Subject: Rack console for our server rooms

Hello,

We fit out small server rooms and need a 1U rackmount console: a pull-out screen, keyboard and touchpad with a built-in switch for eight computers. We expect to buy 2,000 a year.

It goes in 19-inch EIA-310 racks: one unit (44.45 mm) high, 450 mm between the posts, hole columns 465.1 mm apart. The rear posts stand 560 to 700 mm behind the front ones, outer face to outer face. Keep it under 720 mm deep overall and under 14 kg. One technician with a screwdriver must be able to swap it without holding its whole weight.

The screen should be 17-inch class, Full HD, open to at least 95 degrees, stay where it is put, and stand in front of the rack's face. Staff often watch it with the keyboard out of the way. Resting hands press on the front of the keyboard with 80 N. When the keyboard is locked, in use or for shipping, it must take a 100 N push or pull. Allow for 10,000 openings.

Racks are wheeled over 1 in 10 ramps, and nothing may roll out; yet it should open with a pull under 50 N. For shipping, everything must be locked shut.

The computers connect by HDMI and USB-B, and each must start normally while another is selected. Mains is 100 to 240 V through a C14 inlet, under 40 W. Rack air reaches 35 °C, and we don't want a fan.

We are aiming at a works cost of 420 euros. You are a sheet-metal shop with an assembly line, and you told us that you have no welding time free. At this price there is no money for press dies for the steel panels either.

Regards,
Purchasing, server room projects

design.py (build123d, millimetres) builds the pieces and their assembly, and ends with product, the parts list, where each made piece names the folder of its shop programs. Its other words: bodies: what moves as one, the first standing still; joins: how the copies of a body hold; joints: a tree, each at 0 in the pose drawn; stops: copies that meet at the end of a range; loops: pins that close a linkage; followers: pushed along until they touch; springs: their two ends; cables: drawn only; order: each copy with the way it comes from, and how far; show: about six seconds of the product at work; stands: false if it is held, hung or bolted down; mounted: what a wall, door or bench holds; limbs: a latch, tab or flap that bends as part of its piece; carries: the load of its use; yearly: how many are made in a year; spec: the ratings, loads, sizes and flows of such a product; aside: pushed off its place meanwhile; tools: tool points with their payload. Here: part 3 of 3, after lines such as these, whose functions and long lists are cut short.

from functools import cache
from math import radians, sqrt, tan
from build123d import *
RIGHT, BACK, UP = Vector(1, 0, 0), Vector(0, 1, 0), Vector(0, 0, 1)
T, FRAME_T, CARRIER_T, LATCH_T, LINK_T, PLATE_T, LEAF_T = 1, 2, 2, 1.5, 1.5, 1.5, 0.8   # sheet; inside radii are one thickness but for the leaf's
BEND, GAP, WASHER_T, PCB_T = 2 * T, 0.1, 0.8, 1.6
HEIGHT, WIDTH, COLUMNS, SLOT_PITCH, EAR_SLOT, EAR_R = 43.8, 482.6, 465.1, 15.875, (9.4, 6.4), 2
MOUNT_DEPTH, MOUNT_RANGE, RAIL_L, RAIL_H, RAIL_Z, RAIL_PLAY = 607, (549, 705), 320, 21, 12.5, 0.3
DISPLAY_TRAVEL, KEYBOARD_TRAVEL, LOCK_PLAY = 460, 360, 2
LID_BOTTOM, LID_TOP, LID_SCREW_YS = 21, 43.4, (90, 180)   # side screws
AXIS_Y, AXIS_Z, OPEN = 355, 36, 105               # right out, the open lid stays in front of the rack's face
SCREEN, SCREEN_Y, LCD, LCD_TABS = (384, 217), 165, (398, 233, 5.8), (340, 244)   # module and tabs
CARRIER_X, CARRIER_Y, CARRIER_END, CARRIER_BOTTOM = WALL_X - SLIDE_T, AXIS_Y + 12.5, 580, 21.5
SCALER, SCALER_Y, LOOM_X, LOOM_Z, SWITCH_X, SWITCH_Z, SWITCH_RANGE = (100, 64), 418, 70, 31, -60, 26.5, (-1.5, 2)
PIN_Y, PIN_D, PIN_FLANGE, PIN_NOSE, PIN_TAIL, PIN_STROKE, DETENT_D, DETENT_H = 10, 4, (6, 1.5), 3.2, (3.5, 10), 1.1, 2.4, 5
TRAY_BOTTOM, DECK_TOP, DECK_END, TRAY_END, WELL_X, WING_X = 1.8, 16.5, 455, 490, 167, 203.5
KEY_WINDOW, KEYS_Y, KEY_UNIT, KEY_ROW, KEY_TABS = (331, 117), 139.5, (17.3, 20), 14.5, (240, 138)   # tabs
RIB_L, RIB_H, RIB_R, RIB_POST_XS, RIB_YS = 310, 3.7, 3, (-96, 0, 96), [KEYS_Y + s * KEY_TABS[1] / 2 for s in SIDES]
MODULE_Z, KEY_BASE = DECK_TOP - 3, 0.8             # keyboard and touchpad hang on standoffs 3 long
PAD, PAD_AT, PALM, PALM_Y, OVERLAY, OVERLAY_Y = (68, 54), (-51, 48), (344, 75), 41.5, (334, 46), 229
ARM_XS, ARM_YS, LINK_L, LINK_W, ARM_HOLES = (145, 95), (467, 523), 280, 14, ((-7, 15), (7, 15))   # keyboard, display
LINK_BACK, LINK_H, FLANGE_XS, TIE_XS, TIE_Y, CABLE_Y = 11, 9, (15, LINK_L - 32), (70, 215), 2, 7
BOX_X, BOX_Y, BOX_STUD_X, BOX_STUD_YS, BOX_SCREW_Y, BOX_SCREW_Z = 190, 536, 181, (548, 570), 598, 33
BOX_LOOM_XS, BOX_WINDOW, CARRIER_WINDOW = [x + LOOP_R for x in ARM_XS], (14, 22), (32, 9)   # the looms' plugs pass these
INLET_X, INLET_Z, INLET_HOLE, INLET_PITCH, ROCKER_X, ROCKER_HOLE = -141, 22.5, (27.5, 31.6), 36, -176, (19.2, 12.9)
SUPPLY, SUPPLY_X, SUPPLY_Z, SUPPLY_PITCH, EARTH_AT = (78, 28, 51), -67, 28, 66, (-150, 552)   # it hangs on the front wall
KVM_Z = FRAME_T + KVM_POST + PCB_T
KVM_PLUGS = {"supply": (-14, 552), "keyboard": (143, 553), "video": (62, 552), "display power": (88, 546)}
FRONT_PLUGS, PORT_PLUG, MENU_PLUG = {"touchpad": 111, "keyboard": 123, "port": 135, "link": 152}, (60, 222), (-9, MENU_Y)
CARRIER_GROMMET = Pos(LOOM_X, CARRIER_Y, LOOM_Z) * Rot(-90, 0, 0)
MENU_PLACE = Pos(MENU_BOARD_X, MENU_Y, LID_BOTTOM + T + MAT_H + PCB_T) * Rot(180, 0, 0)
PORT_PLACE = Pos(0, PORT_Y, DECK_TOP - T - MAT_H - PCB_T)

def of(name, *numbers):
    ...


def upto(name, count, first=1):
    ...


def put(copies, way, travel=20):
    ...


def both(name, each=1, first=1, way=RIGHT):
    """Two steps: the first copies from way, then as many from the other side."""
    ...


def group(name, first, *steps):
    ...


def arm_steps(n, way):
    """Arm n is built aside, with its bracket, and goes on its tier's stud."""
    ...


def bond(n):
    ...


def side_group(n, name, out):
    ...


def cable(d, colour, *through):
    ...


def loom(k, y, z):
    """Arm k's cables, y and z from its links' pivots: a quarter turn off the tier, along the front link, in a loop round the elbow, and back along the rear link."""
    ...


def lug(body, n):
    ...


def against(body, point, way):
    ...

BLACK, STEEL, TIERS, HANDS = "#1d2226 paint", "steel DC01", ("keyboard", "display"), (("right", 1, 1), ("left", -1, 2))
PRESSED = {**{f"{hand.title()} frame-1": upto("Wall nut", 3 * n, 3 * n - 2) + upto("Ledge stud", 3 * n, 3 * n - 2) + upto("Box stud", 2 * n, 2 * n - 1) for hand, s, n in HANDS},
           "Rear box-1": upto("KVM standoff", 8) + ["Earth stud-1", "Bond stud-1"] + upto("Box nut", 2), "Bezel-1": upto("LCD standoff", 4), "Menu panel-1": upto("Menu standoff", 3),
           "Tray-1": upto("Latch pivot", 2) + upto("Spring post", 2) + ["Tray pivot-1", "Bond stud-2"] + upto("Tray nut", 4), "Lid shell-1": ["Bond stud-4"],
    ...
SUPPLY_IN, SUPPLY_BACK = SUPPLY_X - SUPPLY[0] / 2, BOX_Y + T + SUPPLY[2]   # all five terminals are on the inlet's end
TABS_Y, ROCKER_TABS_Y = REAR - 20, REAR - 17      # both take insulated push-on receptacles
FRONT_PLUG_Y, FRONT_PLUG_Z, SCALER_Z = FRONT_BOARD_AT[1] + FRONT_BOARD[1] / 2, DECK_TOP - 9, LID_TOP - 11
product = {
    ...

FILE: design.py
    "cables": [
        cable(2, "brown", ("frame", (INLET_X - 7, TABS_Y, 14), -BACK), ("frame", (INLET_X - 20, 570, 17), -RIGHT), ("frame", (ROCKER_X + 3, ROCKER_TABS_Y, INLET_Z), BACK)),
        cable(2, "brown", ("frame", (ROCKER_X - 3, ROCKER_TABS_Y, INLET_Z), -BACK), ("frame", (ROCKER_X + 14, 562, 34), RIGHT), ("frame", (SUPPLY_IN, 564, 34), RIGHT)),
        cable(2, "blue", ("frame", (INLET_X + 7, TABS_Y, 25), -BACK), ("frame", (SUPPLY_IN, 572, 34), RIGHT)),

        cable(2.4, "green", ("frame", (INLET_X, TABS_Y, 30), -BACK), ("frame", (INLET_X - 3, 574, 18), -UP), ("frame", (EARTH_AT[0], EARTH_AT[1] + 14, 6), -BACK)),
        cable(2.4, "green", ("frame", (EARTH_AT[0] + 14, EARTH_AT[1], 9.5), RIGHT), ("frame", (SUPPLY_IN, 556, 34), RIGHT)),
        *[cable(2, colour, ("frame", (SUPPLY_IN, 583 + 1.5 * y, 34), -RIGHT), *[("frame", (x, SUPPLY_BACK + 4, 28 + y), RIGHT) for x in (SUPPLY_IN, SUPPLY_X + SUPPLY[0] / 2)],
                ("frame", (KVM_PLUGS["supply"][0], KVM_PLUGS["supply"][1] + y, KVM_Z + 1), -UP))
          for colour, y in (("red", -2), ("black", 2))],
        cable(4, "black", ("keyboard", (FRONT_PLUGS["link"], FRONT_PLUG_Y, FRONT_PLUG_Z), BACK), *[("keyboard", (152, y, 8.9), BACK) for y in RIB_YS[::-1]],
              *loom(0, CABLE_Y, 3.6), ("frame", (BOX_LOOM_XS[0], BOX_Y, 13), BACK), ("frame", (*KVM_PLUGS["keyboard"], KVM_Z + 1.5), -RIGHT)),
        *[cable(d, colour, ("display", (SCALER[0] / 2, SCALER_Y + 16 - 8 * n, SCALER_Z), RIGHT), *loom(1, y, z), ("frame", (BOX_LOOM_XS[1], BOX_Y, 24 - 5 * n), BACK),
                ("frame", (*KVM_PLUGS[plug], KVM_Z + 1.5), -RIGHT))
          for n, (d, colour, y, z, plug) in enumerate(((5, "black", CABLE_Y - GAP, 4.1, "video"), (2.5, "red", 3.9, 7, "display power")))],
        *[cable(2, "green", lug(tier, k + 2), *loom(k, 8, 7.8), ("frame", (ARM_XS[0] + 38, BOX_Y - 12, 16 + 4 * k), RIGHT), against(*lug("frame", 1))) for k, tier in enumerate(TIERS)],
        cable(2, "green", lug("display", 3), ("display", CARRIER_GROMMET.position + (4, CARRIER_T, 0), -BACK), ("lid", (LOOM_X + 4, AXIS_Y - 6, AXIS_Z - 1), -BACK), against(*lug("lid", 4))),
        *[cable(2.5, "black", ("display", (x, SCALER_Y - SCALER[1] / 2, SCALER_Z), -BACK), ("display", CARRIER_GROMMET.position + (dx, CARRIER_T, 0), -BACK),
                ("lid", (LOOM_X + dx, AXIS_Y - 6, AXIS_Z - 1), -BACK), end)
          for x, dx, end in ((20, 1.3, ("lid", (LOOM_X, SCREEN_Y + LCD[1] / 2, LID_BOTTOM + 6), -BACK)), (10, -1.3, ("lid", (*MENU_PLUG, MENU_PLACE.position.Z + 1.5), -RIGHT)))],
        *[cable(1.2, colour, ("display", (SWITCH_X + x, CARRIER_Y + 20, SWITCH_Z), BACK), ("display", (-25, SCALER_Y - SCALER[1] / 2 + 4 - x, SCALER_Z), RIGHT))
          for colour, x in (("red", 1), ("black", -1))],
        *[cable(2, "grey", *[("keyboard", *point) for point in start], ("keyboard", (FRONT_PLUGS[name], FRONT_PLUG_Y + 16, FRONT_PLUG_Z + 1.5), -BACK),
                ("keyboard", (FRONT_PLUGS[name], FRONT_PLUG_Y, FRONT_PLUG_Z), -BACK))
          for name, *start in (("touchpad", ((PAD_AT[0] + PAD[0] / 2 + 4, 66, DECK_TOP - 2.5), RIGHT), ((20, 63, 11), RIGHT)), ("keyboard", ((131, KEYS_Y - KEY_WINDOW[1] / 2 - 2, MODULE_Z - 0.4), -BACK)),
                               ("port", ((*PORT_PLUG, PORT_PLACE.position.Z - 1.5), RIGHT), *[((140, y, 8.5), -BACK) for y in RIB_YS]))]],
    "order": [
        {"put": ["Lid shell-1"]}, put("Bond stud-4", UP), *[put(copy, -UP) for copy in bond(4)], put("Handle-1", -BACK), put(upto("Handle screw", 2), BACK, 10),
        *[put([f"{hand} hinge shaft-1", f"{hand} hinge housing-1"], -UP, 25) for hand in ("Right", "Left")],
        group("screen", "Bezel-1", put(PRESSED["Bezel-1"], -UP), put("Screen gasket-1", UP), put("LCD-1", UP), put(upto("LCD screw", 4), UP)),
        put("@screen", -UP), *both("Lid washer", 2), *both("Lid screw", 2), *both("Lid arm screw", 2),
        group("menu", "Menu panel-1", put(PRESSED["Menu panel-1"], -UP), put("Menu keypad-1", UP),
              put("Menu board-1", UP), put(upto("Menu screw", 3), UP)),
        put("@menu", -UP, 25), put(upto("Hinge cover", 2), -UP, 25), put(upto("Strip screw", 6), BACK),
        *both("Pin spring"), *both("Stow pin"), *both("Upper cap"), *both("Cap screw"),
        group("carrier", "Carrier-1", put(PRESSED["Carrier-1"][:6], UP), *[put(copy, -UP) for copy in bond(3)],
              *both("Hinge standoff", 2), *both("Carrier nut", 2, way=-RIGHT), *both("Leaf nut", 2, way=-RIGHT),
              put("Carrier grommet-1", -BACK), put(["Lid switch-1", "Switch plunger-1"], -BACK, 25),
              put("Switch nut-1", BACK, 22), put("Scaler-1", -UP), put(upto("Scaler screw", 4), -UP), *both("Lock leaf"), *both("Leaf screw", 2), *arm_steps(2, -UP)),
        put("@carrier", BACK, 90), *both("Hinge screw", 2, way=-RIGHT),
        group("chassis", "Rear box-1", put(PRESSED["Rear box-1"][:9], -UP), put("Bond stud-1", -RIGHT), *both("Box nut", way=-RIGHT), put(upto("Grommet", 2), -BACK),
              *[put(copy, RIGHT, 10) for copy in bond(1)], put("Earth washer-1", UP, 45), *[put(f"Earth {part}-{n}", UP, 45) for n in (1, 2) for part in ("lug", "nut")],
              side_group(1, "Right frame", RIGHT), put("@right frame", -UP, 50), side_group(2, "Left frame", -RIGHT), put("@left frame", -UP, 50),
              put(upto("Floor washer", 4), UP, 45), put(upto("Floor nut", 4), UP, 45), *both("Box washer"), *both("Box screw"), put("Transit screw-1", BACK),
              {"put": ["KVM board-1"], "path": [[0, -2.5, 0], [0, 0, 45]]}, put(upto("KVM screw", 8), UP, 45),
              put("Power supply-1", UP, 45), put(upto("Supply screw", 2), -BACK), put("Mains inlet-1", BACK, 30), put(upto("Inlet screw", 2), BACK), put("Mains switch-1", BACK),
              put("Box cover-1", UP), *both("Top washer", 5, way=-BACK), *both("Top screw", 5, way=-BACK),
              group("keyboard tier", "Tray-1", put(PRESSED["Tray-1"][:6], -UP), put(upto("Tray nut", 4), UP), *[put(copy, UP) for copy in bond(2)],
                    put(upto("Latch", 2), UP), put(upto("Latch washer", 2), UP),
                    put(upto("Latch spring", 2), UP), put(upto("Release button", 2), UP),
                    *[step for n in (1, 2) for step in (group(f"roller {n}", f"Roller-{n}", put(f"Roller axle-{n}", RIGHT)), put(f"@roller {n}", UP))],
                    group("deck", "Deck-1", put(PRESSED["Deck-1"], UP), put("Handle-2", -BACK), put(of("Handle screw", 3, 4), BACK, 10),
                          put("Keyboard-1", -UP), put("Keyboard plate-1", -UP), put(upto("Keyboard screw", 4), -UP),
                          put("Touchpad-1", -UP), put("Touchpad plate-1", -UP), put(upto("Touchpad screw", 4), -UP), put(["Palm rest-1", "Port overlay-1"], UP), put(upto("Light pipe", 8), UP),
                          put("Port keypad-1", -UP), put("Port board-1", -UP), put(upto("Port screw", 3), -UP),
                          group("front board", "Front board-1", put(["USB socket-1", "Power lamp-1"], UP)),
                          {"put": ["@front board"], "path": [[0, 3, 0], [0, 0, -20]]}, put(upto("Front screw", 2), -UP)),
                    put("@deck", UP), put(upto("Deck washer", 10), -UP), put(upto("Deck screw", 10), -UP), *both("Lower cap"), *both("Cap screw", first=3),
                    put(upto("Linking plate", 2), UP), put(upto("Linking screw", 4), UP), *arm_steps(1, UP)),
              put("@keyboard tier", -BACK, 580), put(upto("Tray screw", 4), -UP), put(upto("Wing clamp", 2), UP), put(upto("Wing screw", 4), -UP), put(upto("Bracket screw", 2), -BACK, 8)),
        {**put("@chassis", BACK, 620), "aside": {f"Stow pin-{n}": RIGHT * (-PIN_STROKE * s) for hand, s, n in HANDS}},
        *both("Carrier screw", 2), {"put": of("Bracket screw", 3, 4), "path": [[0, -8, 0], [25, 0, 0], [0, 0, 40]]}, put(upto("Lock block", 2), UP, 40), *both("Block screw", 2),
        put(["Right rear bracket-1", "Left rear bracket-1"], BACK, RAIL_L)],
    "show": [{"move": {"display": DISPLAY_TRAVEL}, "seconds": 1.5}, {"move": {"lid": OPEN}, "seconds": 1.5},
             {"move": {"keyboard": KEYBOARD_TRAVEL}, "seconds": 1.5}, {"light": True, "seconds": 1.5}],
    "carries": [{"on": ["Deck-1"], "newtons": 100}],
    "stands": False, "mounted": ["Right frame-1", "Left frame-1", "Right rear bracket-1", "Left rear bracket-1"],
    "spec": {"size": [WIDTH, 646, HEIGHT], "grams": 12000, "volts": 230, "watts": 25,
             "loads": [{"joint": "lid", "newtons": 50}, {"on": "Handle-2", "newtons": 150, "way": [0, -1, 0]}, {"on": "Keyboard-1", "newtons": 100, "way": [0, 0, -1]}],
             "mates": [["Right frame-1", "rack 19 1U"], ["Mains inlet-1", "C14"]],
             "swap": {"pull": [0, -1, 0], "grip": "Handle-1", "tools": True}},   # with the transit screw done up and the front rack screws out, it slides off its rear brackets
}
product["pieces"]["Lock leaf"]["flexible"] = True
